A maker of automation equipment sells from a catalogue to small machine shops. These shops want to load lathes and mills, move parts between fixtures and do light assembly without building a cell round a large robot. They need a small six-axis industrial arm that stands on a pedestal beside the machine, with no loose cables or hoses that chips can catch. It works indoors in coolant mist, in two shifts. It is driven from the maker's existing cabinet, which holds the six drives, the controller and the stop circuit. A shop must be able to unplug the arm and store it without losing its calibration. Processes and suppliers are open.

| Need | Target or limit |
|---|---|
| Yearly volume | 500 |
| Payload | 10 kg, its centre up to 100 mm from the centre of the tool face |
| Reach, base axis to wrist centre | 0.9 m |
| Repeatability | ±0.05 mm |
| Speed | 200°/s on the three main axes, 300°/s on the three wrist axes |
| Travel | base ±150°, wrist bend ±100° |
| Mass, without cabinet | 60 kg at most |
| Base | within 300 × 300 mm |
| Tool face | ISO 9409-1-50-4-M6 |
| Services at the forearm, with nothing loose outside | one 4 mm air tube, eight 24 V signals |
| Drives in the cabinet | 200 V, 2,250 W in all |
| Power cut | holds full payload in any pose |
| Unplugged | keeps its position for a year |
| Protection | IP54 |
| Safety | ISO 10218-1 |
| Works cost, without cabinet | €7,000 |

**Design reasoning**

**What 10 kg asks at full stretch**

The links are 470 mm from shoulder axis J2 to elbow axis J3, and 425 mm from there to the wrist centre. The tool face lies 99 mm further on. With the payload's centre 100 mm beyond the face, its lever about J2 is 470 + 425 + 99 + 100 = 1,094 mm, so it asks 10 × 9.81 × 1.094 = 107 N m. The links add about 126 N m by estimate, so J2 must hold 233 N m. J3 must hold 89 N m, and J4 and J5 20.5 N m each. J6 must hold 10 × 9.81 × 0.1 = 9.8 N m. J1 stands upright, so its drive works only against inertia.

**Gears without backlash**

Planetary gears are cheaper, but one arcminute of play at J1 moves the tool face by 994 × 0.00029 = 0.29 mm, nearly three times the 0.1 mm that ±0.05 mm allows. All six joints therefore use strain wave units. Each has a crossed roller output bearing, so J1 to J4 and J6 need no second one at the output.

**Keeping the cables inside**

A motor in line with its gear is the simplest drive, but it blocks the bore, and cables and air would then have to run outside. J1 to J4 therefore use hollow gears, with the motor set aside and driving through a toothed belt. At J1 and J2 a harness of 27 mm runs in an acetal sleeve of 31 mm bore. At J1 to J4 the harness is tied at both ends of each span that twists, so no plug takes a pull.

**One upper arm, on one side**

A forked upper arm would need a second bearing at J2 and two cheeks machined in line. A single arm beside the shoulder needs neither, and its open outer hubs give access to the output screws. The price is a tilting load on the J2 bearing: with the wrist turned away from the arm, the payload hangs 145 + 99 + 100 = 344 mm from the seam, which makes 10 × 9.81 × 0.344 = 34 N m, plus the links' share.

The beam tapers from 205 to 138 mm wide and is 85 mm thick, with 5.5 mm walls. Taken as a plain box at its narrow end, it sees about 5 MPa under J2's peak of 450 N m. A crash brings 15 kN × 0.084 m = 1,260 N m, so about 15 MPa; the casting yields at some 165. Casting practice and stiffness set the wall, not strength.

**Motor and gear, axis by axis**

The cabinet's 2,250 W is shared as 750, 750, 400, 150 and 100 W for J1 to J5, which leaves 100 W for J6.

- J2: 2.39 N m × 141 × 0.75 = 253 N m, against 233 needed.
- J3: 1.27 × 114 × 0.75 = 109 N m, against 89.
- J4: 0.48 × 77 × 0.7 = 26 N m, against 20.5.
- J5: 0.32 × 100 × 0.7 = 22 N m, against 20.5.
- J6: the motor could give 0.3 × 80 × 0.7 = 17 N m, but the gear's permitted mean of 11 N m governs, against 9.8.
- J1: rated 160 N m and peak 304 N m, for acceleration only.

Three gears run above their nominal torque in the worst pose: J2 (178 N m nominal), J3 (87) and J6 (7.8). They stay within their permitted mean, so their life depends on the arm not working in such poses all day. For two shifts it has to be worked out from a typical cycle. The next size up would add mass and cost at every joint below it.

**A wrist that carries its own motor**

Driving J6 from the forearm would take bevel gears, with backlash and a coupling to J5. Instead a frameless motor of 161 g sits in the wrist, in line with a size 14 gear. J5 turns in a fork, with a flat gear in one cheek and a hollow trunnion with a ball bearing in the other. That bearing floats, so only the gear locates the wrist sideways. The J6 leads pass through the trunnion with a slack loop each.

The wrist's nose is 44 mm in radius, and the fork is scooped to 45.5 mm so that the nose can swing to ±120°.

**Castings at 500 a year**

Base, shoulder, upper arm, elbow housing, forearm and wrist body are closed, curved boxes. Iron would weigh 2.7 times as much, and J2 would have to lift four of the six. Milling them from solid wastes most of the block. Dies at some €40,000 each would add 6 × 40,000 / 500 = €480 an arm in the first year, and could not form the undercut rooms without loose cores. The cost aim therefore points to sand casting in A356, heat-treated and then milled at the seats. This asks for 1.2° draft, mostly 5 to 7 mm walls, and ribs or pads that feed the heavy places.

Round pieces are turned from 6061, C45 or acetal bar. Flat covers, plates and harness brackets are laser cut. J1 and J2 share one gear size, motor, belt and bracket, which also serves the cost aim.

**Screws in aluminium, and a crash**

On J1 to J3 and J5 a steel ring lies under the output screws and keeps their heads from sinking into the aluminium.

A runaway at full speed brings up to 280 J at J1. J1 to J3 have a steel slider that crushes a polyurethane buffer along a curved channel. At J1 the buffer holds 47 cm³, so it takes 280 / 47 = 6 J/cm³, with an estimated peak of 15 kN. A fixed block would be smaller, but would stop within a fraction of the distance at a far higher force. A buffer is replaced after a crash.

**Power off**

Every motor has a spring-applied brake. At J2 it holds 3.2 × 141 = 451 N m, against 233. J3 holds 171 against 89, J4 37 and J5 38 against 20.5, and J6 40 against 9.8.

The brakes of J1 to J5 act through the belts. If a brake grips with twice its rated torque, J2's belt is pulled with 2 × 3.2 / 0.0271 = 236 N at its motor pulley, the most on any belt of 5 mm pitch. On those of 3 mm pitch the most is J4's peak torque, 56 / (77 × 0.7 × 0.0124) = 84 N. At least 11 teeth share the pull. The belts are bought to break at no less than 1,500 N and 600 N, which is over six times as much, before their preload, which has yet to be set and added. They are changed after 8,000 h or two years, whichever comes first. At J1 to J4 the harness is unplugged and drawn out of the gear for this, since it runs through the belt. Afterwards the joints are calibrated anew from their zero marks, since the encoders sit on the motors and can lose their cells while unplugged.

The encoders draw 0.2 mA in all. One 1.2 Ah cell would last 6,000 h, which is eight months, so there are two. They sit behind a hatch in the base and can be changed through it alone.

**Building and servicing**

Assembly runs from the base upward. On J1 to J4 the belt goes over the open end of the gear pulley before the motor and bracket follow, and the bracket slides in slots to set the tension. J5's belt goes on after its motor. The J6 drive is built on the bench and slid into the wrist. The harness parts at plugs in the J2 hub and under a forearm cover, so each length can be tested and replaced alone. Gasketed covers give access to the drives of J1 to J5, though J1's comes out only from below, with the arm off its pedestal. J6's comes out through the wrist's nose.

**Check against the brief**

- Payload: not shown yet. J2 needs 233 of its rated 250 N m and J5 20.5 of 22, but link weights and efficiencies are estimates, still to be measured. At full stretch only 450 − 233 = 217 N m is left to accelerate, and the controller has to be set to keep within that. The tilting loads on the gears' output bearings are still to be checked against the supplier's limits.
- Reach: met to the target's one decimal, at 895 mm, which is 5 mm under 900.
- Repeatability: to be tested.
- Speed: met as top speeds, 240°/s or more on the main axes and 360°/s or more on the wrist. J5's motor then turns at its limit of 6,000 rpm. Lifting the full payload at full stretch at 200°/s asks 233 × 3.49 / 0.75 = 1,080 W of J2's 750 W motor, and at 300°/s J5's 100 W motor is asked 20.5 × 5.24 / 0.7 = 153 W. Both are possible only briefly; how long has to be worked out and tested, and the controller must slow the arm in time.
- Travel: met, ±170° and ±120°.
- Mass: 54 kg by estimate, to be weighed.
- Base: met, 270 × 230 mm.
- Tool face: met. Holes, rim and the 31.5 mm recess follow the standard. The flange stands 13 mm beyond its hub: with 8 mm, a recess deeper than 4.5 mm would break into the room for the output screws' heads, and tools with a spigot would need an adapter. Now the recess is 6.5 mm deep over a floor of 3 mm. For the payload, the added 5 mm ask 10 × 9.81 × 0.005 = 0.5 N m more of J2 to J5.
- Services: met, a 4 mm union and a 12-pin socket on the forearm.
- Drives: met, about 2,250 W at 200 V.
- Power cut: met on every axis as long as the belts hold, since the brakes of J1 to J5 act through them. A broken belt would drop the arm or its load on someone, so the belts have a sixfold reserve over peak torque and brake stops, before preload, and a set age at which they are changed. Whether that is enough is open until the risk assessment; if not, brakes must go on the gears' side. The manual must have the arm lowered or propped before anyone reaches under it or takes off a belt, since no brake then holds that joint.
- Unplugged: met with fresh cells, 2.4 Ah / 0.2 mA = 12,000 h, or 16 months. Storage needs new ones, which the manual must say.
- IP54: to be tested. J5 relies on the seals of its gear and bearing; if they let mist in, it needs lip seals.
- ISO 10218-1: to be assessed. J4 to J6 have no mechanical stops, so the risk assessment must show whether the cabinet's limits for them have to be safety-rated. J1 still needs seats for adjustable stops, J3 needs such seats or a safety-rated limit in the cabinet, and the buffers need a crash test.
- Cost: not costed; quotes at 500 a year have to be set against €7,000.

One more point is open. The closed housings will not shed the heat of all axes at rated torque at once. The controller therefore has to limit the mean torque, which may cost cycle time; the maker has yet to be asked how much is bearable. A heat run has still to show what limit is safe for the motors and for a hand on the housings, and no arm is released before that.

design.py (build123d, millimetres) builds the pieces and their assembly, and ends with product, the parts list, where each made piece names the folder of its shop programs. Its other words: bodies: what moves as one, the first standing still; joins: how the copies of a body hold; joints: a tree, each at 0 in the pose drawn; couples: gears, screws, belts and cables; cables: drawn only; order: each copy with the way it comes from, and how far; show: about six seconds of the product at work; stands: false if it is held, hung or bolted down; mounted: what a wall, door or bench holds; yearly: how many are made in a year; spec: the ratings, loads, sizes and flows of such a product; drives: what moves each axis; tools: tool points with their payload; tolerances: datums, sizes and fits that matter, by piece. Part 1 of 4:

FILE: design.py
"""Six-axis industrial arm, 10 kg payload and 0.9 m reach, with enclosed servo motors, belts and strain wave gears."""

import math
from collections import defaultdict, namedtuple
from contextlib import contextmanager
from functools import cache

from build123d import *


# ---- Axes
J1_SEAM = 244  # bench to the seam between base and shoulder
J2_HEIGHT = 440
UPPER_ARM = 470  # J2 to J3
J4_OFFSET = 10  # J4 lies this far above J3
FOREARM = 425  # J3 to the wrist centre
FLANGE_REACH = 99  # wrist centre to the tool face
ARM_SEAM = 145  # from the plane of J1 and J4 to the seams of J2 and J3
J4_SEAM = 115.5  # from J3 to the seam of J4
SEAM = 1  # running gap at each seam
POSE = {"J1": 39, "J2": 25, "J3": -5.2, "J4": 2, "J5": 0, "J6": 0}
RANGE = {"J1": (-170, 170), "J2": (-135, 100), "J3": (-65, 195), "J4": (-180, 180), "J5": (-120, 120), "J6": (-360, 360)}
PAYLOAD = 10  # its centre lies within 100 of the centre of the tool face

# ---- Shop practice
WALL = 6  # of the castings
DRAFT, BLEND = 1.2, 5
OVER = 6  # a casting's body runs this far past each face that is milled
LEAD = 0.5  # lead-in chamfer
EDGE_BREAK = 0.3  # on the castings' cut edges that a hand meets; they are drawn square
FIT, WIDE_FIT = 0.04, 0.2  # a spigot's clearance, and that of the turntable
TIGHT, SLIDING, FLOAT = 0.02, 0.01, (1, 0.5)  # a bearing: the interference of its turning ring, the play of its standing ring, and that ring's end float on J5 and J6
GASKET_T, GASKET_GAP = 0.5, 0.4  # free and squeezed
MARK_D, MARK_L = 2.5, 9  # zero marks at the seams

Metric = namedtuple("Metric", "pitch clear head key")
METRIC = {3: Metric(0.5, 3.4, 5.5, 2.5), 4: Metric(0.7, 4.5, 7, 3), 5: Metric(0.8, 5.5, 8.5, 4), 6: Metric(1, 6.6, 10, 5), 8: Metric(1.25, 9, 13, 6), 10: Metric(1.5, 11, 16, 8), 12: Metric(1.75, 13.5, 18, 10)}

# ---- Bought drive parts
# Strain wave units: flange, its screws, body, output face, hollow shaft, output screws, input end, and the threads for a motor bracket
Gear = namedtuple("Gear", "size od flange pcd count m body depth out_z length bore shaft out_d out_pcd out_count out_m in_d in_pcd in_m mount mount_m grams")
GEAR_32 = Gear(32, 147, 11, 132, 12, 5, 115, 32.5, 25, 65.5, 36, 44, 97, 72, 16, 5, 54, 45, 4, (22, 44), 5, (3060, 900, 400))
GEAR_25 = Gear(25, 115, 9, 102, 12, 4, 90, 27.5, 21, 55.5, 29, 35, 76, 57, 12, 4, 42, 35.5, 3, (20.5, 33.5), 4, (1480, 440, 190))
GEAR_20 = Gear(20, 95, 8, 84, 12, 3, 74, 25.5, 19, 51.5, 21, 26, 62, 46, 8, 4, 34, 27.5, 3, (15.5, 27.5), 4, (950, 290, 110))
GEAR_14 = Gear(14, 74, 7, 64, 8, 3, 54, 26, 19, 52.5, 14, 18, 45, 34, 8, 3, 27, 20.5, 3, None, None, (500, 150, 60))
FLAT_GEAR = Gear(20, 90, 7, 84, 12, 3, 74, 7, 15, 29, 0, 8, 62, 32, 8, 4, 30, None, None, None, None, (365, 245, 18))  # flange on the input side; it bears 34 N m in the mean, and peaks of 57
GEAR_PROUD, PILOT = 4, 3  # the output stands so far out of its housing, and so far in its link
FLAT_GEAR_SINK = 3.2  # the flat unit's screws are sunk

# AC servo motors: flange square and thickness, pilot, screws, shaft, key, the lengths of stator, brake and encoder, and their plugs
Servo = namedtuple("Servo", "watts torque brake side flange pilot pilot_h pcd m shaft shaft_l key rotor lengths plug grams")
WIDE_PLUG, SLIM_PLUG, PLUG_H = (14, 14), (10, 8), 9  # a slim plug passes every sleeve
SERVO_750 = Servo(750, 2.39, 3.2, 80, 8, 70, 3, 90, 6, 19, 35, 6, 42, (75, 30, 20), WIDE_PLUG, (1450, 600, 600, 110))
SERVO_400 = Servo(400, 1.27, 1.5, 60, 7, 50, 3, 70, 5, 14, 30, 5, 32, (72, 26, 20), WIDE_PLUG, (830, 330, 350, 80))
SERVO_150 = Servo(150, 0.48, 0.48, 40, 5, 30, 2.5, 46, 4, 8, 20, 3, 20, (62, 26, 18), SLIM_PLUG, (370, 125, 170, 50))
SERVO_100 = Servo(100, 0.32, 0.38, 40, 5, 30, 2.5, 46, 4, 8, 20, 3, 20, (54, 26, 18), SLIM_PLUG, (300, 100, 170, 50))
SHAFT_FLAT, KEY_START = 0.5, 8

# HTD belts: pitch, width, pitch line over the pulley, back, the groove's radius, depth and tip radius, the pulleys' face and rims, and their set screw
Profile = namedtuple("Profile", "pitch width pitch_line back groove_r groove_h tip_r face rim_t rim_h set_m set_l")
HTD_5M = Profile(5, 15, 0.57, 1.7, 1.55, 2.16, 0.48, 17, 1.2, 2.5, 4, 8)
HTD_3M = Profile(3, 9, 0.38, 1.2, 1.05, 1.28, 0.26, 11, 0.7, 2.3, 3, 5)
GROOVE_FLANK = 6
BREAKING_LOAD = {5: 1500, 3: 600}  # of a belt in N, by pitch: over six times the greatest pull, since the brakes act through the belts

# Belt stages: the motor's pulley; teeth on motor, gear and belt; centre distance; the gap from pulley to bracket; the bracket's plate, legs, corner radius and screws;
# the harness's radius; the link's web and the steel ring on it; the sleeve's screw circle
Stage = namedtuple("Stage", "gear servo belt pulley driver driven teeth centres gap plate leg corner bolt_l bundle web ring sleeve_r")
STAGE_32 = Stage(GEAR_32, SERVO_750, HTD_5M, "750 W", 34, 40, 65, 69.85, 4.7, 8, 13, 8, 50, 13.5, 8, 3, 27)
STAGE_25 = Stage(GEAR_25, SERVO_400, HTD_5M, "400 W", 28, 32, 66, 89.95, 2.2, 8, 11, 7, 45, 12, 9, 3, 21.3)
STAGE_20 = Stage(GEAR_20, SERVO_150, HTD_3M, "100 W", 26, 40, 63, 44.5, 2.2, 6, 10, 6, 35, 7.5, 9, 0, 16.3)
FLAT_STAGE = Stage(FLAT_GEAR, SERVO_100, HTD_3M, "100 W", 26, 26, 116, 135, None, 4, None, 5, None, None, 5, 1.5, None)
GEAR_RATIO = {"J1": 80, "J2": 120, "J3": 100, "J4": 50, "J5": 100, "J6": 80}
SLOT_TRAVEL = 3  # for tensioning
SLEEVE_WALL, SLEEVE_PLAY = 1.5, 1
TONGUE_T, TONGUE_W, TONGUE_FOOT = 1.5, 14, 11  # harness brackets
TONGUE_L = {"Fixed": 20, "Turning": 85}
TIE_W, TIE_T, TIE_END = 4.8, 1.2, 3
SEAL_W, SEAL_H, SEAL_LIP, SEAL_GRIP = 4.5, 4, 0.8, 0.3  # V-rings, drawn free: the lip is pressed back and the rim squeezed by so much
SEAL_D = {"J1": 202, "J3": 132, "J4": 110}
EARTH_M, EARTH_LUG, FLAT_LUG = 4, (1, 7, 9), (6, 13)  # an earth screw; its lug's thickness, offset and height; the span of a straight lug's barrel
LUG_BARREL, EARTH_D = 3.6, 2.2  # and an earth lead of 1 mm2

# End stops. The nose of a steel slider is struck, and its foot crushes a buffer along a channel; a buffer is changed after a crash.
# At full speed and reach, with payload and rotors, J1 brings 280 J, J2 235 J and J3 75 J.
# A buffer of 47 cm3 (13 on J3) takes that within 40% of its length, at up to 15 kN (8 on J3).
# The channel's radii, its depth and the degrees to each end; the buffer's width and height; the degrees to each end of the slider and of its nose, and the nose's height
Stop = namedtuple("Stop", "radii sink end buffer slider nose height")
STOP_32 = Stop((74.5, 96), 15, 94, (16, 25), 14, 5, 31.5)
STOP_25 = Stop((44, 61.5), 21, 76, (12.5, 20), 18, 10.5, 27.5)
SLIDER_PLAY, STOP_BACKING = 0.5, 6  # in its channel; degrees of metal behind the channel's ends
# On J1 and J2 the channel is sunk in the gear's seat, with a lug over each end, and a hardened pin strikes
STOP_R, STOP_LEAD = 84, 10  # the pin's circle; degrees from pin to slider at the end of the range
PIN_D, PIN_L, PIN_OUT, PIN_TIGHT, PIN_BOSS = 12, 35, 6.5, 0.03, (26, 30.5)
STOP_LUG_H, STOP_LUG_TURN, STOP_BULGE = 10, 15, (71, 22)  # the bulge behind a channel has an inner radius and a depth
# On J3 the channel is sunk in a groove of the upper arm, and a dog strikes, on a ring under all twelve screws of the gear's flange
J3_RING_D, J3_RING_PLAY, J3_RING_T, J3_RING_SINK, J3_DOG_H, J3_STOP_LEAD = 119, 0.1, 7.5, 4.5, 6, 1.5
J3_GROOVE, J3_BULGE = 6.5, (40, 27)

# Mated plugs on a screwed foot: the housings' length and section, the foot, the housings' places across it and above it, and the screws
Coupler = namedtuple("Coupler", "length section foot ways tiers screws")
ARM_COUPLER = Coupler(28, SLIM_PLUG, (44, 33), [-11, 0, 11], [14, 23, 32, 41], [(-18, 0), (18, 0)])
WRIST_COUPLER = Coupler(25, SLIM_PLUG[::-1], (25, 50), [13.5, 4.5, -4.5, -13.5], [7.5], [(0, -22), (0, 22)])
CELL_COUPLER = Coupler(12, (4.7, 9), (12, 31), [-13.15, 13.15], [4.5], [(0, -5), (0, 5)])
COUPLER_FOOT = 2.5

# Tie brackets of the upper arm, with x along the harness: the foot's width, reach and screws; where the upright stands; the harness's height; the span of the upright's arms, and their ties
Tether = namedtuple("Tether", "width foot screws side height span ties")
TETHERS = {"J2": Tether(44, 16.5, ARM_COUPLER.screws, 18, 37, (-62, 62), (-56, 56)), "J3": Tether(20, 11, [(0, -6), (0, 4)], 12, 60, (-30, 10), (-24,))}
TIE_NOTCH = 5.5, 1.5
TIE_MOUNT, TIE_MOUNT_SCREW, TIE_BRIDGE = (10, 11, 6), 11.5, 2  # bought: its saddle, how far its screw stands from that, and the thickness of tab and bridge

# ---- Base (x toward the connector panel)
COLUMN_R, COLUMN_WALL = 106, 5
FOOT_T, FOOT_SEAT, FOOT_ROUND = 33, 29, 2.5
FOOT_BOLTS = [(-81, -95), (-81, 95), (142, -40), (142, 40)]
FOOT_M, FOOT_EDGE, FOOT_SPOT = 12, 20, 22
FOOT_BOLT_L = 45
FOOT_PINS, FOOT_PIN = [(100, -97), (100, 97)], (10, 16)  # for a round and a diamond pin in the bench
FOOT_BLEND = 95, 63, 50  # x, y and radius of the blend from each side to the rear bolts
FOOT_BULGE, FOOT_PAD_R, FOOT_RELIEF = 3, 24, 2.5
BASE_FLAT, BASE_FLAT_TOP = 95, 160  # recess in the front of the column
BASE_STEP_SLOPE = 30  # of the wall inside, over that recess
BOX_END, BOX_HALF, BOX_TOP, BOX_SLOPE, BOX_ROOM = 117, 78, 171, 26, 113  # motor and connector box
J1_SEAT, DECK_T, RECESS_D = 216, 14, 192
BOTTOM_Z, BOTTOM_T, BOTTOM_LAP = 8, 3, 10
BOTTOM_SCREWS = [(-93.5, -35), (-93.5, 35), (0, -106), (0, 106), (118, -55), (118, 55)]
PANEL_Z, PANEL_W, PANEL_H, PANEL_T, PANEL_LAP = 102, 154, 128, 4, 11
SOCKET_Y, SOCKET_Z, SOCKET_W, SOCKET_H, SOCKET_DEPTH, SOCKET_PITCH = 53, -10, 20, 58, 22, 68
AIR_AT, EARTH_AT = (-53, 40), (53, 45)  # on the panel
DECK_EARTH = -62, 58
PLUG_Z, PLUG_M, PLUG_HEAD, PLUG_SEAT = 187, 14, 19, 103  # shuts the port at which the arm is tested for leaks
HATCH_W, HATCH_H, HATCH_Z, HATCH_T, HATCH_R, HATCH_SEAT = 47, 65, 87, 2, 4, 102
HATCH_SCREWS, HATCH_MIDDLE = (19, 28.5), 15
HATCH_WINDOW, HATCH_BOSS = (33, 50, 5), 93
HATCH_RIB_W, HATCH_RIB_Z = 24, 20  # through this rib the foot feeds the hatch's boss as the casting freezes
CELL_D, CELL_L, HOLDER, CELL_COUPLER_Y = 14.5, 25, (31, 42, 32), -15  # two half-AA cells
BOARD_AT, BOARD, BOARD_INSET, STANDOFF_H = (-40, 0), (64, 120, 1.6), 4.5, 8
TABLE_D, TABLE_UNDER, TABLE_PCD, TABLE_M = 188, 7.5, 172, 6  # turntable

# ---- Shoulder (origin on J2)
DRUM_R = 109
BELLY_R, BELLY_DROP = 99, 36  # the far end of the drum reaches down round the J2 motor
SLANT, SLANT_Y = 24, 54  # lean of the far cover, and where it crosses J2
RIM_W, RIM_T = 13, 13
GEAR_SEAT, GEAR_WALL = 128, 14  # of J2 and J3
FLOOR_T, FLOOR_BORE, FLOOR_SPOT = 16, 148, (184, 2)
BLOCK_FACE, BLOCK_TOP, BLOCK_BOTTOM, BLOCK_HALF, BLOCK_RISE = 137, -121, -151, (44, 51), 8
BLOCK_HOLES, BLOCK_M = [(-24.5, -136), (24.5, -136)], 10
SHOULDER_EARTH = -70, -48  # behind the J2 gear's seat

# ---- Upper arm (origin on J2, z toward J3)
HUB_R = 108.5, 72.5  # at J2 and at J3
HUB_MOUTH = 184, 116
ARM_FACE = 251  # the seats of the round covers
ARM_INNER, ARM_PARTING, ARM_BEVEL, ARM_OUTER = 160, 172, 226, 245
ARM_HALF, ARM_CHAMFER, ARM_ROUND = (102.5, 69), 13, 6  # half width by J2 and by J3
COVER_T, COVER_D, COVER_PCD, COVER_COUNT = 4, (213, 141), (198, 131), (6, 4)
COVER_THREAD, COVER_SCREW_L = 7, 10  # the threads stay blind where the rim bridges the hollow beam
LIMIT_Y, LIMIT_TURN, LIMIT_M = 238, 10, 8  # two holes for a range limiter, shut by sunk set screws
ARM_EARTH, ARM_PLUGS = (0, 62), (66, 24)  # on the web of the J2 hub
FEED_RIB_W, FEED_RIBS = 18, ((20, 160), (185, 305))  # ribs in the J2 and the J3 hub, through which the web feeds the rim as the casting freezes
J3_TETHER_R, FIXTURE_AT = 50, (44, 26)  # on the web of the J3 hub: the tie bracket, and a hole that holds the casting while it is milled

# ---- Elbow housing (origin on J3, x away from the wrist)
COLLAR_R = 60
BARREL = [(-121, 59.5), (-70, 65), (-20, 70.5), (25, 72.5), (100, 68), (182, 53.5)]  # x and radius about J4
ELBOW_R, ELBOW_BLEND = 71.5, 12
FLARE, FLARE_SPREAD = 31, 66  # how far the drum flows forward into the barrel, and over what width
FLARE_END, FLARE_TUCK = 70, 19  # on the far side it draws in under the case
CASE_Z, CASE_R, CASE_EDGE = 4, 64, 14  # the case round the J3 motor and its belt
CASE_FRONT, CASE_MIDDLE, CASE_REAR = -36, 14, 108  # centres of its round ends
CASE_NEAR, CASE_FAR = 112, 82
CASE_COVER_T, CASE_COVER_EDGE, CASE_COVER_SKIN, CASE_NOTCH, CASE_NOTCH_H, CASE_RIM = 11, 5, 3, 9, 5.5, 12
CASE_SCREW_X = (0, 90)  # along each side, with one more at each end
PRY_X, PRY_W, PRY_DEEP, PRY_IN = 19, 15, 4, 10  # a notch in the lower edge of cover and case
LUG_X, LUG_L, LUG_W, LUG_TOP, LUG_M = -88, 24, 22, 68.5, 6
J4_SEAT, J4_WALL = 101, 11
FEED_PAD_X, FEED_PAD_W, FEED_PAD_DEPTH = -81, 26, 29  # inside the case's front: through it a riser on the rim feeds the ring of the J4 seat
ELBOW_EARTH = 28.5, 49.5  # behind the J3 gear's seat
REAR_FACE, REAR_MOUTH, REAR_PCD, REAR_D, REAR_T = 176, 82, 96, 107, 3

# ---- Forearm (origin on J4 abreast of J3)
COLLAR_END, COLLAR_SPIGOT = 129, 70
DOWEL_D, DOWEL_L = 6, 16
ROOT_SEAT, ROOT_PCD, ROOT_PITCH, ROOT_BORE = 139, 106, 12, 60  # three screws in each of four scallops
SCALLOP_FLOOR, SCALLOP_L, SCALLOP_W, SCALLOP_R = 47.5, 30, 52, 7
NECK = [(-123, 60.2, 60.2, 2), (-132, 60, 60, 2), (-142, 59, 59, 2), (-154, 56, 55.5, 2.1), (-172, 52.5, 51, 2.5), (-200, 51, 48.8, 3.2), (-245, 51, 48.5, 4)]  # x, half width, half height, fullness
NECK_ROOM = [(-140, 36, 36, 2), (-155, 41, 41, 2.2), (-172, 42, 42, 2.5), (-200, 44.5, 43, 3.2), (-252, 43, 42, 4)]
CHEEK_R, CHEEK_IN, CHEEK_OUT = 50.5, 46.5, 61
CHEEK_REAR, CHEEK_BULGE = -231, 5
CHEEK_COVER_T, CHEEK_COVER_EDGE, CHEEK_COVER_SKIN, CHEEK_COVER_WALL, CHEEK_SINK = 16, 8, 2.2, 3.5, 6
CHEEK_POCKET, CHEEK_BOSS = 11, 7  # round each screw's head, open toward the rim
CHEEK_SCREWS = [(-FOREARM - FLAT_GEAR.pcd / 2, 0), (-360, 45), (-360, -45), (-238, 45), (-238, -45)]
FORK_DEPTH, FORK_CORNER = 54, 6.5  # from the wrist centre to the root of the fork
SCOOP_R, SCOOP_TURN = 45.5, 122  # room for the wrist's nose
FORK_ROOM = -364, -243, 45, 44, 12  # from, to, half width, half height, corner
J5_SEAT, J5_MOTOR_SEAT = 54, 54.5
J5_PLATE, J5_SLOTS, J5_WINDOW = (52, 74), (17, 30), (-312, -255, 22.5)
FAR_WINDOW, WRIST_COUPLER_X, WRIST_TIE_X, FOREARM_EARTH = (-314, -246, 32), -333, -370, (-278, -39.5)  # on the far cheek
USER_AT, USER_M, OUTLET_AT, OUTLET_M, OUTLET_SEAT = (-255, -22), 16, (-255, 12), 10, 48.8
TRUNNION_D, TRUNNION_T, TRUNNION_PILOT, TRUNNION_BORE, TRUNNION_PCD = 64, 5, 45, 30, 55
J5_BEARING, J5_BEARING_Y = (40, 52, 7), 37
J5_RING_W = 9  # the clamp ring under the output screws

# ---- Wrist (origin at the wrist centre; the nose's sizes count toward the tool)
WRIST_R, WRIST_HALF, WRIST_WALL, WRIST_ROOM_HALF = 49, 45.5, 5, 32
NOSE_R, NOSE_NECK_R, NOSE_START, NOSE_END = 44, 40, 54, 67
RING_PLAY = 0.1  # on the flange of the J6 gear
RING_R, RING_END, RING_PCD, RING_SCREWS, RING_GUARD = 43.2, 81, 80.4, (55, 90, 125), 15
FLANGE_D, FLANGE_BACK, FLANGE_PCD, FLANGE_M, FLANGE_PIN = 63, 82, 50, 6, 6  # holes, rim and recess of ISO 9409-1-50-4-M6
FLANGE_RECESS, FLANGE_NOTCH, FLANGE_SINK = (31.5, 6.5), (6, 2.5), 3.3
HUB_D, HUB_END, LIP_SEAL = 57, 86, (65, 3.5)
J6_SEAT, CAN_FLANGE, CAN_D, CAN_TAIL_D, CAN_STEP, CAN_FLOOR, CAN_END = 62, 3, 58, 55, 32, 4.5, -2
STATOR_D, STATOR_BORE, STATOR_SLOTS, STACK, STACK_Z, WINDING, ROTOR_BORE, AIR_GAP = 50, 35, 18, 14, 11, 4, 26, 0.6  # frameless motor 50 x 14
SPINDLE_D, SPINDLE_TIGHT, SPINDLE_END, J6_BEARING = 6, 0.006, -32, (6, 15, 5)
LEAD_SLOT_W, LEAD_SLOT_TURN, LEAD_SLOT_END, GROMMET_L = 5.4, 100, 9.5, 7.5  # the motor's lead leaves the can rearward, within the nose's bore
EARTH_FLAT, EARTH_FLAT_L = 26.5, 8.5  # on the can, facing the trunnion
J6_LEADS = {"M6": (4.2, 166), "E6": (3.6, 190), "B6": (2.6, 203)}  # diameter, and the angle at which each is tied to the brake
J6_TIE_Z, ENCODER_OUTLET = -21.5, (27.3, 5, 6)
BRAKE_D, BRAKE_L, BRAKE_PCD, ENCODER_D, ENCODER_L, ENCODER_FOOT = 46, 23.5, 40, 33, 10, 1.5
REGISTER_D, REGISTER_L = 20, 1.5  # spigots that centre the brake on the can, and the encoder on the brake, within 0.07 in all

LOW, HIGH = (Align.CENTER, Align.CENTER, Align.MIN), (Align.CENTER, Align.CENTER, Align.MAX)


# ---- Drawing helpers
def sin(a):
    return math.sin(math.radians(a))


def cos(a):
    return math.cos(math.radians(a))


def tan(a):
    return math.tan(math.radians(a))


def at_angles(d, angles):
    return [(d / 2 * cos(a), d / 2 * sin(a)) for a in angles]


def on_circle(d, count, start=0):
    return at_angles(d, [start + 360 * k / count for k in range(count)])


def corners(x, y, about=(0, 0)):
    return [(about[0] + i * x, about[1] + j * y) for i, j in ((-1, -1), (-1, 1), (1, 1), (1, -1))]


def near(y, x=0, z=0):
    """The plane y from the middle on the upper arm's side, looking out: its x and y are the link's x and z."""
    return Plane((x, -y, z), (1, 0, 0), (0, -1, 0))


def far(y, x=0, z=0):
    """The plane y from the middle on the other side, looking out: its x and y are the link's x and -z."""
    return Plane((x, y, z), (1, 0, 0), (0, 1, 0))


def ahead(d, z=0):
    """The plane d toward the tool, looking that way: its x and y are the link's -y and z."""
    return Plane((-d, 0, z), (0, -1, 0), (-1, 0, 0))


def behind(x, z=0):
    """The plane at x, looking away from the tool: its x and y are the link's y and z."""
    return Plane((x, 0, z), (0, 1, 0), (1, 0, 0))


def level(z):
    return Plane.XY.offset(z)


def flipped(plane):
    return Plane(plane.origin, plane.x_dir, -plane.z_dir)


def polygon(points):
    with BuildSketch() as outline:
        with BuildLine():
            Polyline(points, close=True)
        make_face()
    return outline.sketch


def rounded(w, h, r, x=0, y=0):
    with BuildSketch() as outline:
        with Locations((x, y)):
            RectangleRounded(w, h, r)
    return outline.sketch


def disc(d):
    with BuildSketch() as outline:
        Circle(d / 2)
    return outline.sketch


def sector(inner, outer, start, end):
    with BuildSketch() as outline:
        with BuildLine():
            inside, outside = (CenterArc((0, 0), r, start, end - start) for r in (inner, outer))
            for t in (0, 1):
                Line(inside @ t, outside @ t)
        make_face()
    return outline.sketch


def belted(circles):
    """The outline that a band takes round circles (x, y, radius), given anticlockwise."""
    pairs = list(zip(circles, circles[1:] + circles[:1]))
    ways = [math.degrees(math.atan2(b[1] - a[1], b[0] - a[0]) - math.acos((a[2] - b[2]) / math.dist(a[:2], b[:2]))) for a, b in pairs]
    touch = lambda c, way: (c[0] + c[2] * cos(way), c[1] + c[2] * sin(way))
    with BuildSketch() as outline:
        with BuildLine():
            for (a, b), way, then in zip(pairs, ways, ways[1:] + ways[:1]):
                Line(touch(a, way), touch(b, way))
                ThreePointArc(touch(b, way), touch(b, way + (then - way) % 360 / 2), touch(b, then))
        make_face()
    return outline.sketch


def squircle(half_w, half_h, fullness):
    """A section between an ellipse (2) and a rectangle, with draft from its widest line."""
    ways = range(0, 181, 15)
    reach = [(abs(cos(a)) ** fullness + abs(sin(a)) ** fullness) ** (-1 / fullness) for a in ways]
    with BuildSketch() as outline:
        with BuildLine():
            for s in (1, -1):
                points = [(s * (half_w - half_h * r * sin(a) * tan(DRAFT)) * r * cos(a), s * half_h * r * sin(a)) for a, r in zip(ways, reach)]
                Spline(points, tangents=[(-s * tan(DRAFT), s), (-s * tan(DRAFT), -s)])
        make_face()
    return outline.sketch


def pierced(outline, *patterns, window=None):
    """An outline less its window and its (points, diameter) holes."""
    with BuildSketch() as blank:
        add(outline)
        if window:
            add(window, mode=Mode.SUBTRACT)
        for points, d in patterns:
            with Locations(*points):
                Circle(d / 2, mode=Mode.SUBTRACT)
    return blank.sketch


def prism(plane, outline, low, high):
    with BuildPart() as solid:
        extrude(plane.offset(low) * outline, high - low, dir=plane.z_dir)
    return solid.part


def turned(profile, at=Plane.XY):
    """The solid that a closed profile of (radius, height) sweeps about the normal of a plane."""
    with BuildPart() as solid:
        revolve(Plane(at.origin, at.x_dir, -at.y_dir) * polygon(profile), Axis(at.origin, at.z_dir))
    return solid.part


def rod(d, low, high, at=Plane.XY):
    return turned([(0, low), (d / 2, low), (d / 2, high), (0, high)], at)


def blunt_rod(d, low, high, at=Plane.XY):
    """With rounded ends, as a core needs them."""
    with BuildPart() as solid:
        add(rod(d, low, high, at))
        fillet(solid.edges().filter_by(GeomType.CIRCLE), BLEND - 1)
    return solid.part


def lofted(sections, ruled=True):
    """A solid through (plane, outline) pairs."""
    with BuildPart() as solid:
        loft([(plane * outline).face() for plane, outline in sections], ruled=ruled)
    return solid.part


def flowing(rows, count=12):
    """A smooth solid along x through rows (x, half width, half height, fullness), read off at even steps."""
    sections = []
    for k in range(count):
        x = rows[0][0] + (rows[-1][0] - rows[0][0]) * k / (count - 1)
        a, b = next(pair for pair in zip(rows, rows[1:]) if pair[1][0] <= x + 1e-6)
        sections.append((behind(x), squircle(*[u + (v - u) * (x - a[0]) / (b[0] - a[0]) for u, v in zip(a[1:], b[1:])])))
    return lofted(sections, ruled=False)


def drafted(points, half):
    """A side view (x, z) drawn out to both sides of y = 0, with draft."""
    with BuildPart() as solid:
        extrude(Plane.XZ * polygon(points), half, both=True, taper=DRAFT)
    return solid.part


def blended(radius, *bodies):
    """Bodies joined, with a fillet along each seam between two of them."""
    skins = [body.shell() for body in bodies]
    with BuildPart() as joined:
        for body in bodies:
            add(body)
        fillet([e for e in joined.edges() if sum(skin.distance_to(e @ 0.4) < 0.01 for skin in skins) > 1], radius)
    return joined.part


# A stepped bore, (diameter, depth) from its face inward, and a pattern of holes. A tapped hole has its pitch; a blind one is drilled three pitches deeper.
Seat = namedtuple("Seat", "at steps")
Holes = namedtuple("Holes", "at points d depth pitch through reamed", defaults=(0, True, False))


def tapped(at, points, m, depth, through=False, pitch=None):
    return Holes(at, points, m, depth, pitch or METRIC[m].pitch, through)


def tap_drill(holes):
    return round(holes.d - holes.pitch + 0.01, 1)


def cut_seat(seat):
    profile, top = [(0, 0)], 0
    for d, depth in seat.steps:
        profile += [(d / 2 + LEAD, -top), (d / 2, -top - LEAD), (d / 2, -depth)]
        top = depth
    add(turned(profile + [(0, -top)], seat.at), mode=Mode.SUBTRACT)


def cut_holes(*patterns):
    for holes in patterns:
        with Locations(holes.at), Locations(*holes.points):
            Cylinder(holes.d / 2, holes.depth, align=HIGH, mode=Mode.SUBTRACT)
            if holes.pitch and not holes.through:
                Cylinder(tap_drill(holes) / 2, holes.depth + 3 * holes.pitch, align=HIGH, mode=Mode.SUBTRACT)


def cut_face(at, outline, height=OVER + 4):
    add(prism(at, outline, 0, height), mode=Mode.SUBTRACT)


def zero_mark(at, d, angle):
    return Holes(at, at_angles(d, [angle]), MARK_D, MARK_L, through=False)


# ---- What the joints have in common
def input_z(gear):
    return gear.out_z + 1 - gear.length


def plate_z(stage):
    """Where the motor's flange lies under the gear's seat."""
    return input_z(stage.gear) - stage.belt.face - stage.gap - stage.plate


def sleeve_d(stage):
    return stage.gear.bore - 2 * SLEEVE_PLAY


def sleeve_flange(stage):
    return stage.gear.out_m + 0.5


def tongue_x(stage):
    """The line of a harness bracket's screws."""
    return -stage.bundle - 2 * TONGUE_T - TONGUE_FOOT / 2


def sleeve_screws(stage):
    x = tongue_x(stage) + 1
    return [(x, s * math.sqrt(stage.sleeve_r**2 - x**2)) for s in (-1, 1)]


def flange_screws(gear):
    return on_circle(gear.pcd, gear.count, 180 / gear.count)


def output_screws(gear):
    return on_circle(gear.out_pcd, gear.out_count)


def input_screws(gear):
    return on_circle(gear.in_pcd, 6)


def motor_screws(servo, x=0):
    return [(x + a, b) for a, b in on_circle(servo.pcd, 4, 45)]


def gear_seat(face, seat, seal, recess, gear, wall):
    """From a seam's face: the V-ring's step, the room for the gear's flange, and the gear's bore."""
    deep = (face.origin - seat.origin).length
    return Seat(face, [(seal, SEAL_H), (recess, deep), (gear.body, deep + wall)])


def stop_round(stop):
    """The radius in the corners at a channel's ends."""
    return (stop.radii[1] - stop.radii[0] - SLIDER_PLAY) / 2


@cache
def stop_channel(stop):
    with BuildSketch() as channel:
        add(sector(*stop.radii, -stop.end, stop.end))
        fillet(channel.vertices(), stop_round(stop))
    return channel.sketch


def cut_channel(at, stop):
    add(prism(at, stop_channel(stop), -stop.sink, 0), mode=Mode.SUBTRACT)


@cache
def stop_floor():
    """The floor round the gear of J1 or J2, less the two lugs that back the buffers."""
    with BuildSketch() as floor:
        Circle(RECESS_D / 2)
        for s in (1, -1):
            add(sector(STOP_32.radii[0], RECESS_D, *sorted(s * (STOP_32.end + a) for a in (0, STOP_LUG_TURN))), mode=Mode.SUBTRACT)
        fillet([v for v in floor.vertices() if abs(v.Y) > 1 and math.hypot(v.X, v.Y) > STOP_R], stop_round(STOP_32))
    return floor.sketch


def stop_lugs(at):
    return prism(at, disc(RECESS_D) - stop_floor(), 0, STOP_LUG_H)


def stop_bulge(at, stop, size, wall, outer):
    """The metal behind a channel, from its inner radius and depth. It blends into the back of the wall, and into the side of the room at the outer radius."""
    (inner, depth), turn, r = size, stop.end + STOP_BACKING, BLEND - 2
    bends = [(inner, 0.2 - wall), (inner, -depth), (outer + 0.2, -depth)]
    with BuildSketch() as section:
        add(polygon([(inner - r - 1, 0), (inner - r - 1, 0.2 - wall), *bends, (outer + 0.2, -depth - r - 1), (outer + 1, -depth - r - 1), (outer + 1, 0)]))
        fillet([v for v in section.vertices() if any(math.dist((v.X, v.Y), p) < 0.01 for p in bends)], r)
    with BuildPart() as bulge:
        revolve(Rot(0, 0, -turn) * (Plane.XZ * section.sketch), Axis.Z, 2 * turn)
    return at * bulge.part


def pin_holes(at, r, angles, depth):
    return Holes(at, at_angles(2 * r, angles), PIN_D - PIN_TIGHT, depth, reamed=True)


def output_steps(stage, deep):
    """A link's bore on a gear's output, which lies deep behind the link's face."""
    gear = stage.gear
    relief = [(gear.body + 3, deep - min(PILOT, deep - 1.5))] if deep >= GEAR_PROUD else []
    return relief + [(gear.out_d, deep), (gear.shaft + 2, deep + 2), (sleeve_d(stage), deep + stage.web)]


def output_holes(stage, output):
    """Through a link's web, from the output's side."""
    mirror_y = lambda points: [(x, -y) for x, y in points]
    return (Holes(flipped(output), mirror_y(output_screws(stage.gear)), METRIC[stage.gear.out_m].clear, stage.web),
            tapped(flipped(output), mirror_y(sleeve_screws(stage)), 3, stage.web, True))


# ---- Base
BASE_TOP = level(J1_SEAM - SEAM / 2)
J1_GEAR = level(J1_SEAT)
BASE_BOTTOM = flipped(level(BOTTOM_Z))
PANEL_FACE = behind(BOX_END, PANEL_Z)
HATCH_FACE = near(HATCH_SEAT, z=HATCH_Z)
PLUG_FACE = near(PLUG_SEAT, z=PLUG_Z)
PANEL_SCREWS = corners(PANEL_W / 2 - 5, PANEL_H / 2 - 6) + [(0, s * (PANEL_H / 2 - 6)) for s in (-1, 1)]
BASE_SEAT = gear_seat(BASE_TOP, J1_GEAR, SEAL_D["J1"], RECESS_D, GEAR_32, DECK_T)
BASE_HOLES = {
    "gear": tapped(J1_GEAR, flange_screws(GEAR_32), GEAR_32.m, DECK_T, True),
    "earth": tapped(J1_GEAR, [DECK_EARTH], EARTH_M, DECK_T, True),
    "mark": zero_mark(BASE_TOP, 2 * COLUMN_R, 180),
    "foot": Holes(flipped(level(0)), FOOT_BOLTS, METRIC[FOOT_M].clear, FOOT_T),
    "pins": Holes(flipped(level(0)), FOOT_PINS, *FOOT_PIN, through=False, reamed=True),
    "seats": Holes(level(FOOT_T + 2), FOOT_BOLTS, FOOT_SPOT, FOOT_T + 2 - FOOT_SEAT, through=False),
    "bottom": tapped(BASE_BOTTOM, BOTTOM_SCREWS, 4, 8),
    "panel": tapped(PANEL_FACE, PANEL_SCREWS, 3, 5),
    "hatch": tapped(HATCH_FACE, corners(*HATCH_SCREWS), 3, HATCH_SEAT - HATCH_BOSS, True),
    "plug": tapped(PLUG_FACE, [(0, 0)], PLUG_M, PLUG_SEAT - HATCH_BOSS, True, 1.5),
}


def foot_outline():
    (front_x, front_y), _, (rear_x, rear_y), _ = FOOT_BOLTS
    x, y, r = FOOT_BLEND
    half = [(front_x, front_y, FOOT_EDGE), (x, -y, r), (rear_x, rear_y, FOOT_EDGE)]
    return belted([(front_x - FOOT_BULGE, 0, FOOT_EDGE), *half, (rear_x + FOOT_BULGE / 2, 0, FOOT_EDGE), *[(a, -b, c) for a, b, c in reversed(half)]])


def base_plan(grow=0):
    """The room in the base, seen from below."""
    with BuildSketch() as plan:
        Circle(COLUMN_R - COLUMN_WALL + grow)
        with Locations((BOX_ROOM / 2, 0)):
            RectangleRounded(BOX_ROOM + 2 * grow, 2 * (BOX_HALF - WALL - 1 + grow), 10 + grow)
        with Locations((WALL - BASE_FLAT - grow, 0)):
            Rectangle(COLUMN_R, 2 * COLUMN_R, align=(Align.MAX, Align.CENTER), mode=Mode.SUBTRACT)
        fillet(plan.vertices().group_by(Axis.X)[0], 10 + grow)
    return plan.sketch


def panel_window():
    return rounded(PANEL_W - 2 * PANEL_LAP, PANEL_H - 2 * PANEL_LAP, 8)


def box_side(start, end, top):
    return [(start, 10), (end, 10), *[(x, top + (BOX_END - x) * tan(BOX_SLOPE)) for x in (end, start)]]


@cache
def base_skin():
    front = [(-BASE_FLAT, 0), (2 * COLUMN_R, 0), (2 * COLUMN_R, 2 * J1_SEAM), (-2 * COLUMN_R, 2 * J1_SEAM), (-2 * COLUMN_R, BASE_FLAT_TOP + 45), (-BASE_FLAT, BASE_FLAT_TOP)]
    with BuildPart() as foot:
        add(prism(Plane.XY, foot_outline(), -OVER, FOOT_T + 1))
        add(drafted([(-200, -30), (200, -30), (200, FOOT_T), (-200, FOOT_T)], 120), mode=Mode.INTERSECT)
    with BuildPart() as box:
        add(drafted(box_side(60, BOX_END + 4, BOX_TOP + 1.5), BOX_HALF))
        fillet([e for e in box.edges() if abs(e.center().Y) > BOX_HALF - 1 and e.center().Z > BOX_TOP - 5], 4)
        split(bisect_by=level(FOOT_T / 2))
    with BuildPart() as column:
        add(rod(2 * COLUMN_R, FOOT_T / 2, BASE_TOP.origin.Z + OVER))
        add(drafted(front, 120), mode=Mode.INTERSECT)
    rim = foot_outline().wire().moved(Pos(0, 0, FOOT_T))
    with BuildPart() as skin:
        add(blended(BLEND, blended(2 * BLEND, column.part, box.part), foot.part))
        fillet([e for e in skin.edges() if rim.distance_to(e @ 0.5) < FOOT_ROUND and abs((e @ 0.5).Y) > 1], FOOT_ROUND)
    return skin.part


@cache
def base_room():
    """It follows the step over the front recess and the roof of the box, so that the wall stays even."""
    front, low = WALL - BASE_FLAT, BASE_FLAT_TOP + WALL / 2
    step = [(front, low), (2 * COLUMN_R, low), (2 * COLUMN_R, J1_SEAT), (front - (J1_SEAT - low) / tan(BASE_STEP_SLOPE), J1_SEAT)]
    with BuildPart() as room:
        add(prism(Plane.XY, base_plan(), -OVER, low))
        add(blunt_rod(2 * (COLUMN_R - COLUMN_WALL), low - 2 * BLEND, J1_SEAT - DECK_T) & prism(Plane.XZ, polygon(step), -COLUMN_R, COLUMN_R))
        add(prism(Plane.XZ, polygon(box_side(60, BOX_END, BOX_TOP - WALL)), -BOX_HALF, BOX_HALF) & prism(Plane.XY, base_plan(), low, J1_SEAT))
        add(prism(near(HATCH_BOSS, z=HATCH_Z), rounded(HATCH_W + 4, HATCH_H + 4, 6), 0, 15), mode=Mode.SUBTRACT)
        add(prism(near(HATCH_BOSS), rounded(HATCH_RIB_W, HATCH_Z - HATCH_RIB_Z, 6, 0, (HATCH_Z + HATCH_RIB_Z) / 2), 0, 15), mode=Mode.SUBTRACT)
        add(rod(PLUG_HEAD + 8, 0, 15, near(HATCH_BOSS, z=PLUG_Z)), mode=Mode.SUBTRACT)
        add(stop_bulge(J1_GEAR, STOP_32, STOP_BULGE, DECK_T, COLUMN_R - COLUMN_WALL), mode=Mode.SUBTRACT)
    return room.part


def foot_pads():
    with BuildSketch() as pads:
        with Locations(*FOOT_BOLTS):
            Circle(FOOT_PAD_R)
    return pads.sketch


def hatch_outline(grow=0):
    return rounded(HATCH_W + 2 * grow, HATCH_H + 2 * grow, HATCH_R + grow)


def panel_land():
    """The rear face, which is milled down to the foot."""
    return rounded(2 * BOX_HALF + 40, 2 * (PANEL_Z - FOOT_T - 1) + 30, 11, 0, 15)


def make_base():
    with BuildPart() as base:
        add(base_skin())
        add(base_room(), mode=Mode.SUBTRACT)
        cut_face(BASE_TOP, disc(2 * COLUMN_R + 4))
        cut_seat(BASE_SEAT)
        add(stop_lugs(J1_GEAR))
        cut_channel(J1_GEAR, STOP_32)
        cut_face(flipped(level(0)), rounded(400, 400, 10))
        cut_face(flipped(level(FOOT_RELIEF)), pierced(rounded(400, 400, 10), window=foot_pads()))
        cut_face(BASE_BOTTOM, base_plan(BOTTOM_LAP + 0.5))
        cut_face(PANEL_FACE, panel_land())
        add(prism(PANEL_FACE, panel_window(), BOX_ROOM - BOX_END - 6, 0), mode=Mode.SUBTRACT)
        cut_face(HATCH_FACE, hatch_outline(0.6))
        add(prism(HATCH_FACE, rounded(*HATCH_WINDOW), HATCH_BOSS - HATCH_SEAT, 0), mode=Mode.SUBTRACT)
        cut_face(PLUG_FACE, disc(PLUG_HEAD + 1))
        cut_holes(*BASE_HOLES.values())
    return base.part


# ---- Shoulder
SHOULDER_BOTTOM = flipped(level(J1_SEAM + SEAM / 2 - J2_HEIGHT))
TABLE_TOP = J1_SEAT + GEAR_32.out_z + STAGE_32.web
SHOULDER_FLOOR = flipped(level(TABLE_TOP - J2_HEIGHT))
SHOULDER_FACE = near(ARM_SEAM - SEAM / 2)
J2_GEAR = Plane((0, -GEAR_SEAT, 0), (0, 0, -1), (0, -1, 0))
SLANT_FACE = Plane((0, SLANT_Y, 0), (-1, 0, 0), (0, cos(SLANT), sin(SLANT)))
TABLE_SCREWS, J1_PIN = on_circle(TABLE_PCD, 8, 22.5), 180
J2_STOP = Plane(J2_GEAR.origin, (0, 0, 1), J2_GEAR.z_dir)  # the slider lies above the axis
FLOOR_SEAT = level(SHOULDER_FLOOR.origin.Z + FLOOR_T - FLOOR_SPOT[1])
SLANT_COVER = [(0, 9.5, DRUM_R - 1.5), (0, -BELLY_DROP / cos(SLANT) - 9, BELLY_R - 2)]  # the circles of its outline
SLANT_SCREWS = [(x + (r - 6.5) * cos(a), y + (r - 6.5) * sin(a)) for (x, y, r), start in zip(SLANT_COVER, (18, 202)) for a in (start + k * (180 - 2 * (start % 180)) / 3 for k in range(4))]
TABLE_DEEP = TABLE_TOP - J1_SEAM - SEAM / 2
SHOULDER_SEATS = {
    "table": Seat(SHOULDER_BOTTOM, [(TABLE_D, TABLE_DEEP)]),
    "gear": gear_seat(SHOULDER_FACE, J2_GEAR, SEAL_D["J1"], RECESS_D, GEAR_32, GEAR_WALL),
}
SHOULDER_HOLES = {
    "table": Holes(SHOULDER_FLOOR, TABLE_SCREWS, METRIC[TABLE_M].clear, FLOOR_T),
    "pin": Holes(SHOULDER_FLOOR, at_angles(2 * STOP_R, [J1_PIN]), PIN_D + 0.1, FLOOR_T, reamed=True),  # the stop pin reaches through the turntable, and locates the shoulder
    "J1 mark": zero_mark(SHOULDER_BOTTOM, 2 * COLUMN_R, 180),
    "gear": tapped(J2_GEAR, flange_screws(GEAR_32), GEAR_32.m, GEAR_WALL, True),
    "earth": tapped(near(GEAR_SEAT), [SHOULDER_EARTH], EARTH_M, GEAR_WALL, True),
    "J2 mark": zero_mark(SHOULDER_FACE, 2 * DRUM_R, 180),
    "block": tapped(near(BLOCK_FACE), BLOCK_HOLES, BLOCK_M, 17),
    "cover": tapped(SLANT_FACE, SLANT_SCREWS, 4, 8),
}


def belly(wall=0):
    return belted([(0, 0, DRUM_R - wall), (0, -BELLY_DROP, BELLY_R - wall)])


def slant_outline(inset=0):
    return belted([(x, y, r - inset) for x, y, r in SLANT_COVER])


def stop_block():
    top, low = BLOCK_HALF
    front = [(0, BLOCK_BOTTOM), (low, BLOCK_BOTTOM + BLOCK_RISE), (top, BLOCK_TOP - 1), (0, BLOCK_TOP), (-top, BLOCK_TOP - 1), (-low, BLOCK_BOTTOM + BLOCK_RISE)]
    plan = [(0, -BLOCK_FACE), (2 * low, -BLOCK_FACE + 4 * low * tan(DRAFT)), (2 * low, 0), (-2 * low, 0), (-2 * low, -BLOCK_FACE + 4 * low * tan(DRAFT))]
    with BuildPart() as block:
        add(prism(Plane.XZ, polygon(front), 70, BLOCK_FACE + 1))
        fillet(block.edges().filter_by(Axis.Y).filter_by(lambda e: abs(e.center().X) > 1), 4)
        add(prism(Plane.XY, polygon(plan), BLOCK_BOTTOM - 1, 0), mode=Mode.INTERSECT)
    return block.part


@cache
def shoulder_skin():
    column, block = rod(2 * COLUMN_R, SHOULDER_BOTTOM.origin.Z - OVER, 0), stop_block()
    with BuildPart() as drum:
        add(rod(2 * DRUM_R, 0, ARM_SEAM + OVER, Plane.XZ))
        add(prism(Plane.XZ, belly(), -140, 0))
    with BuildPart() as skin:
        add(blended(BLEND - 1, blended(BLEND + 2, column, drum.part), block))
        split(bisect_by=SLANT_FACE.offset(OVER), keep=Keep.BOTTOM)
    return skin.part


@cache
def shoulder_room():
    floor = SHOULDER_FLOOR.origin.Z + FLOOR_T
    with BuildPart() as room:
        add(blunt_rod(2 * (COLUMN_R - WALL), floor, 10))
        add(blunt_rod(2 * (DRUM_R - WALL), -10, GEAR_SEAT - GEAR_WALL, Plane.XZ))
        add(prism(Plane.XZ, belly(WALL), -140, 0))
        split(bisect_by=SLANT_FACE.offset(-RIM_T), keep=Keep.BOTTOM)
        add(lofted([(SLANT_FACE.offset(t).shift_origin(SLANT_FACE.origin + Vector(0, t / cos(SLANT), 0)), slant_outline(RIM_W)) for t in (-RIM_T - 2, OVER + 1)]))
        add(rod(FLOOR_BORE, SHOULDER_BOTTOM.origin.Z - OVER, floor + 1))
        add(stop_bulge(J2_STOP, STOP_32, STOP_BULGE, GEAR_WALL, DRUM_R - WALL), mode=Mode.SUBTRACT)
    return room.part


def make_shoulder():
    with BuildPart() as shoulder:
        add(shoulder_skin())
        add(shoulder_room(), mode=Mode.SUBTRACT)
        split(bisect_by=SLANT_FACE, keep=Keep.BOTTOM)
        cut_face(SHOULDER_BOTTOM, disc(2 * COLUMN_R + 4))
        cut_face(SHOULDER_FACE, disc(2 * DRUM_R + 4))
        for seat in SHOULDER_SEATS.values():
            cut_seat(seat)
        add(stop_lugs(J2_STOP))
        cut_channel(J2_STOP, STOP_32)
        cut_face(FLOOR_SEAT, disc(FLOOR_SPOT[0]), 2 * FLOOR_SPOT[1])
        cut_holes(*SHOULDER_HOLES.values())
    return shoulder.part


# ---- Upper arm
HUB_Z = 0, UPPER_ARM
BEAM_Z = 10, UPPER_ARM - 10
HUB_STAGE = STAGE_32, STAGE_25
HUB_OUTPUT = [Plane((0, -GEAR_SEAT - stage.gear.out_z, z), (0, 0, way), (0, -1, 0)) for stage, z, way in zip(HUB_STAGE, HUB_Z, (1, -1))]
HUB_INNER = [far(-ARM_SEAM - SEAM / 2, z=z) for z in HUB_Z]
HUB_WEB = [GEAR_SEAT + stage.gear.out_z + stage.web for stage in HUB_STAGE]
HUB_SPOT = [stage.gear.out_pcd + 22 for stage in HUB_STAGE]
HUB_SEATS = [Seat(face, output_steps(stage, (face.origin - output.origin).length)) for face, stage, output in zip(HUB_INNER, HUB_STAGE, HUB_OUTPUT)]

COVER_SCREWS = [on_circle(d, count, 90) for d, count in zip(COVER_PCD, COVER_COUNT)]
TETHER_SEATS = {joint: Plane((x, -web - 2, z), (0, 0, 1), (0, -1, 0)) for joint, web, (x, z) in zip(TETHERS, HUB_WEB, (ARM_PLUGS, (0, UPPER_ARM - J3_TETHER_R)))}
ARM_PLUGS_SEAT = TETHER_SEATS["J2"].offset(TONGUE_T)
J2_PINS = [-90 - RANGE["J2"][0] + STOP_LEAD, -90 - RANGE["J2"][1] - STOP_LEAD]
J3_STOP_TURN = sum(RANGE["J3"]) / 2 - 180
J3_STOP = Plane(HUB_INNER[1].offset(-J3_GROOVE).origin, (cos(J3_STOP_TURN), 0, -sin(J3_STOP_TURN)), (0, 1, 0))
J3_FLOOR = HUB_WEB[1] + 2 + J3_STOP.origin.Y  # under the groove
ARM_HOLES = {
    "pins": [pin_holes(HUB_INNER[0], STOP_R, J2_PINS, PIN_BOSS[1])],
    "fixture": [Holes(HUB_INNER[1], [FIXTURE_AT], METRIC[8].clear, HUB_WEB[1] + 2 - ARM_SEAM)],
    "brackets": [tapped(TETHER_SEATS["J2"], TETHERS["J2"].screws, 3, 7), tapped(TETHER_SEATS["J3"], TETHERS["J3"].screws, 3, J3_FLOOR, True)],
    "J2 inner": [*output_holes(STAGE_32, HUB_OUTPUT[0]), zero_mark(HUB_INNER[0], 2 * HUB_R[0] - 1, 180)],
    "J3 inner": [*output_holes(STAGE_25, HUB_OUTPUT[1]), zero_mark(HUB_INNER[1], 2 * HUB_R[1] - 1, 180)],
    "earth": [tapped(near(HUB_WEB[0] + 2), [ARM_EARTH], EARTH_M, 8.5)],
    "covers": [tapped(near(ARM_FACE, z=z), points, 4, COVER_THREAD) for z, points in zip(HUB_Z, COVER_SCREWS)],
    "limiter": [tapped(Plane((HUB_R[0] * sin(a), -LIMIT_Y, -HUB_R[0] * cos(a)), (0, 1, 0), (sin(a), 0, -cos(a))), [(0, 0)], LIMIT_M, HUB_R[0] - HUB_MOUTH[0] / 2 + 1, True) for a in (-LIMIT_TURN, LIMIT_TURN)],
}


def arm_section(half, wall=0):
    c, slant = ARM_CHAMFER, wall * tan(22.5)
    lean = (ARM_BEVEL - ARM_PARTING) * tan(DRAFT)
    right = [(half - c - slant, -ARM_INNER - wall), (half - wall, ARM_ROUND * tan(22.5) - ARM_PARTING - slant), (half - lean - wall, -ARM_BEVEL + slant), (half - lean - c - slant, -ARM_OUTER + wall)]
    with BuildSketch() as section:
        add(polygon(right + [(-x, y) for x, y in reversed(right)]))
        fillet(section.vertices(), ARM_ROUND)
    return section.sketch


def hub_profile(r):
    inner, outer = ARM_SEAM - OVER, ARM_FACE + OVER
    return [(0, inner), (r - (ARM_PARTING - inner) * tan(DRAFT), inner), (r, ARM_PARTING), (r - (outer - ARM_PARTING) * tan(DRAFT), outer), (0, outer)]


@cache
def arm_skin():
    beam = lofted([(level(z), arm_section(half)) for z, half in zip(BEAM_Z, ARM_HALF)])
    roots = [turned([(0, ARM_SEAM + 2), (r - 0.7, ARM_SEAM + 2), (r - 2, ARM_FACE + 2), (0, ARM_FACE + 2)], near(0, z=z)) for z, r in zip(HUB_Z, HUB_R)]
    with BuildPart() as skin:
        add(blended(BLEND, beam, *roots))
        for z, r in zip(HUB_Z, HUB_R):
            add(turned(hub_profile(r), near(0, z=z)))
    return skin.part


def feed_rib(crest, root):
    return belted([(r + FEED_RIB_W / 2, 0, FEED_RIB_W / 2) for r in (crest, root)])


@cache
def arm_room():
    with BuildPart() as room:
        add(lofted([(level(z), arm_section(half, WALL - 0.5)) for z, half in zip(BEAM_Z, ARM_HALF)]))
        for z, r, mouth, web, rim in zip(HUB_Z, HUB_R, HUB_MOUTH, HUB_WEB, (LIMIT_Y - 8, ARM_FACE - 15)):
            wide = r - WALL - 1
            add(turned([(0, web + 2), (wide - 4, web + 2), (wide, web + 6), (wide, rim - 8), (mouth / 2, rim), (mouth / 2, ARM_FACE + OVER), (0, ARM_FACE + OVER)], near(0, z=z)))
        for a in J2_PINS:
            add(prism(HUB_INNER[0], belted([(r * cos(a), r * sin(a), PIN_BOSS[0] / 2) for r in (STOP_R, HUB_R[0])]), -PIN_BOSS[1], 0), mode=Mode.SUBTRACT)
        add(stop_bulge(J3_STOP, STOP_25, J3_BULGE, J3_FLOOR, HUB_R[1] - WALL - 1), mode=Mode.SUBTRACT)
        for face, r, mouth, angles in zip(HUB_INNER, HUB_R, HUB_MOUTH, FEED_RIBS):
            for a in angles:
                add(prism(face, Rot(0, 0, a) * feed_rib(mouth / 2 + 1, r), ARM_SEAM - ARM_FACE, 0), mode=Mode.SUBTRACT)
    return room.part


def j3_groove():
    inner, outer = STOP_25.radii
    return pierced(disc(2 * outer), window=disc(2 * inner))


def make_upper_arm():
    with BuildPart() as arm:
        add(arm_skin())
        add(arm_room(), mode=Mode.SUBTRACT)
        for z, r, seat, web, spot in zip(HUB_Z, HUB_R, HUB_SEATS, HUB_WEB, HUB_SPOT):
            cut_face(seat.at, disc(2 * r + 4))
            cut_face(near(ARM_FACE, z=z), disc(2 * r + 4))
            cut_face(near(web, z=z), disc(spot))
            cut_seat(seat)
        add(prism(J3_STOP, j3_groove(), 0, J3_GROOVE), mode=Mode.SUBTRACT)
        cut_channel(J3_STOP, STOP_25)
        cut_holes(*[holes for group in ARM_HOLES.values() for holes in group])
    return arm.part


# ---- Elbow housing
ELBOW_FACE = near(ARM_SEAM - SEAM / 2)
J3_GEAR = near(GEAR_SEAT)
ELBOW_FRONT = ahead(J4_SEAM - SEAM / 2, J4_OFFSET)
J4_GEAR = Plane((-J4_SEAT, 0, J4_OFFSET), (0, 1, 0), (-1, 0, 0))
CASE_FACE = far(CASE_FAR, z=CASE_Z)
ELBOW_REAR = behind(REAR_FACE, J4_OFFSET)
LUG_FACE = Plane((LUG_X, 0, J4_OFFSET + LUG_TOP))
CASE_FACE_R = CASE_R - CASE_FAR * tan(DRAFT)
CASE_SCREW_R = CASE_FACE_R - CASE_RIM / 2
CASE_SCREWS = [(CASE_FRONT - CASE_SCREW_R, 0), (CASE_REAR + CASE_SCREW_R, 0)] + [(x, s * CASE_SCREW_R) for x in CASE_SCREW_X for s in (-1, 1)]
REAR_SCREWS = on_circle(REAR_PCD, 4, 45)
ELBOW_SEATS = {
    "J3": gear_seat(ELBOW_FACE, J3_GEAR, SEAL_D["J3"], GEAR_25.od + 6, GEAR_25, GEAR_WALL),
    "J4": gear_seat(ELBOW_FRONT, J4_GEAR, SEAL_D["J4"], GEAR_20.od + 4, GEAR_20, J4_WALL),
}
ELBOW_HOLES = {
    "J3": [tapped(J3_GEAR, flange_screws(GEAR_25), GEAR_25.m, GEAR_WALL, True), zero_mark(ELBOW_FACE, 2 * ELBOW_R, 180)],
    "J4": [tapped(J4_GEAR, flange_screws(GEAR_20), GEAR_20.m, J4_WALL, True), zero_mark(ELBOW_FRONT, 2 * COLLAR_R, 0)],
    "earth": [tapped(J3_GEAR, [ELBOW_EARTH], EARTH_M, GEAR_WALL, True)],
    "cover": [tapped(CASE_FACE, CASE_SCREWS, 4, 8)],
    "rear": [tapped(ELBOW_REAR, REAR_SCREWS, 4, 8)],
    "lug": [tapped(LUG_FACE, [(0, 0)], LUG_M, 8)],
}


def barrel(wall=0):
    with BuildPart() as body:
        with BuildSketch(level(J4_OFFSET)):
            with BuildLine():
                line = [(x, r - wall) for x, r in BARREL]
                Spline(line)
                Polyline(line[-1], (line[-1][0], 0), (line[0][0], 0), line[0])
            make_face()
        revolve(axis=Axis((0, 0, J4_OFFSET), (1, 0, 0)))
    return body.part


def flare_section(y, wall):
    r = ELBOW_R - wall + (ARM_SEAM - math.hypot(y, 15)) * tan(1.5) - FLARE_TUCK * (max(y, 0) / FLARE_END) ** 3
    with BuildSketch() as section:
        with BuildLine():
            EllipticalCenterArc((0, 0), r + FLARE * math.exp(-((y / FLARE_SPREAD) ** 2)), r, start_angle=90, arc_size=180)
            CenterArc((0, 0), r, -90, 180)
        make_face()
    return section.sketch


def case_outline(r, front=CASE_FRONT):
    return belted([(front, 0, r), (CASE_REAR, 0, r)])


def pry_notch():
    return rounded(PRY_W, 3 * PRY_DEEP, 3.5, PRY_X, CASE_FACE_R + PRY_DEEP / 2)


def case(front, y, wall=0):
    """One half of the case, from the parting out to y."""
    return lofted([(near(-t, z=CASE_Z), case_outline(CASE_R - wall - abs(t) * tan(DRAFT), front)) for t in (0, y)])


def elbow_drum(start=-ARM_SEAM - OVER, end=FLARE_END, wall=0):
    return lofted([(near(-y), flare_section(y, wall)) for y in range(start, end + 1, 13)], ruled=False)


@cache
def elbow_skin():
    with BuildPart() as belt_case:
        add(case(CASE_MIDDLE, -CASE_NEAR))
        fillet(belt_case.edges().group_by(Axis.Y)[0], CASE_EDGE)
    with BuildPart() as lug:
        with BuildSketch(Plane.XZ):
            with Locations((LUG_X, J4_OFFSET + LUG_TOP - 10)):
                RectangleRounded(LUG_L, 20, 3)
        extrude(amount=LUG_W / 2, both=True, taper=DRAFT)
    with BuildPart() as skin:
        add(blended(ELBOW_BLEND, barrel(), elbow_drum(), belt_case.part, case(CASE_FRONT, CASE_FAR + OVER)))
        add(lug.part)
    return skin.part


@cache
def elbow_room():
    with BuildPart() as belt_case:
        add(case(CASE_MIDDLE, WALL - CASE_NEAR, WALL))
        fillet(belt_case.edges().group_by(Axis.Y)[0], CASE_EDGE - WALL)
    with BuildPart() as room:
        add(barrel(WALL))
        add(elbow_drum(GEAR_WALL - GEAR_SEAT, FLARE_END - WALL, WALL + 0.5))
        add(rod(6 * CASE_R, J4_WALL - J4_SEAT, REAR_FACE - RIM_T, behind(0)), mode=Mode.INTERSECT)
        add(belt_case.part)
        add(case(CASE_FRONT + 4, CASE_FAR - RIM_T, WALL))
        add(prism(CASE_FACE, case_outline(CASE_FACE_R - CASE_RIM), -RIM_T - 1, OVER))
        add(rod(REAR_MOUTH, -RIM_T - 10, OVER, ELBOW_REAR))
        add(prism(LUG_FACE, rounded(LUG_L, LUG_W, 4), -17, 0), mode=Mode.SUBTRACT)
        add(prism(CASE_FACE, rounded(FEED_PAD_W, FEED_PAD_W, BLEND, FEED_PAD_X - FEED_PAD_W / 2), -FEED_PAD_DEPTH, OVER + 1), mode=Mode.SUBTRACT)
    return room.part
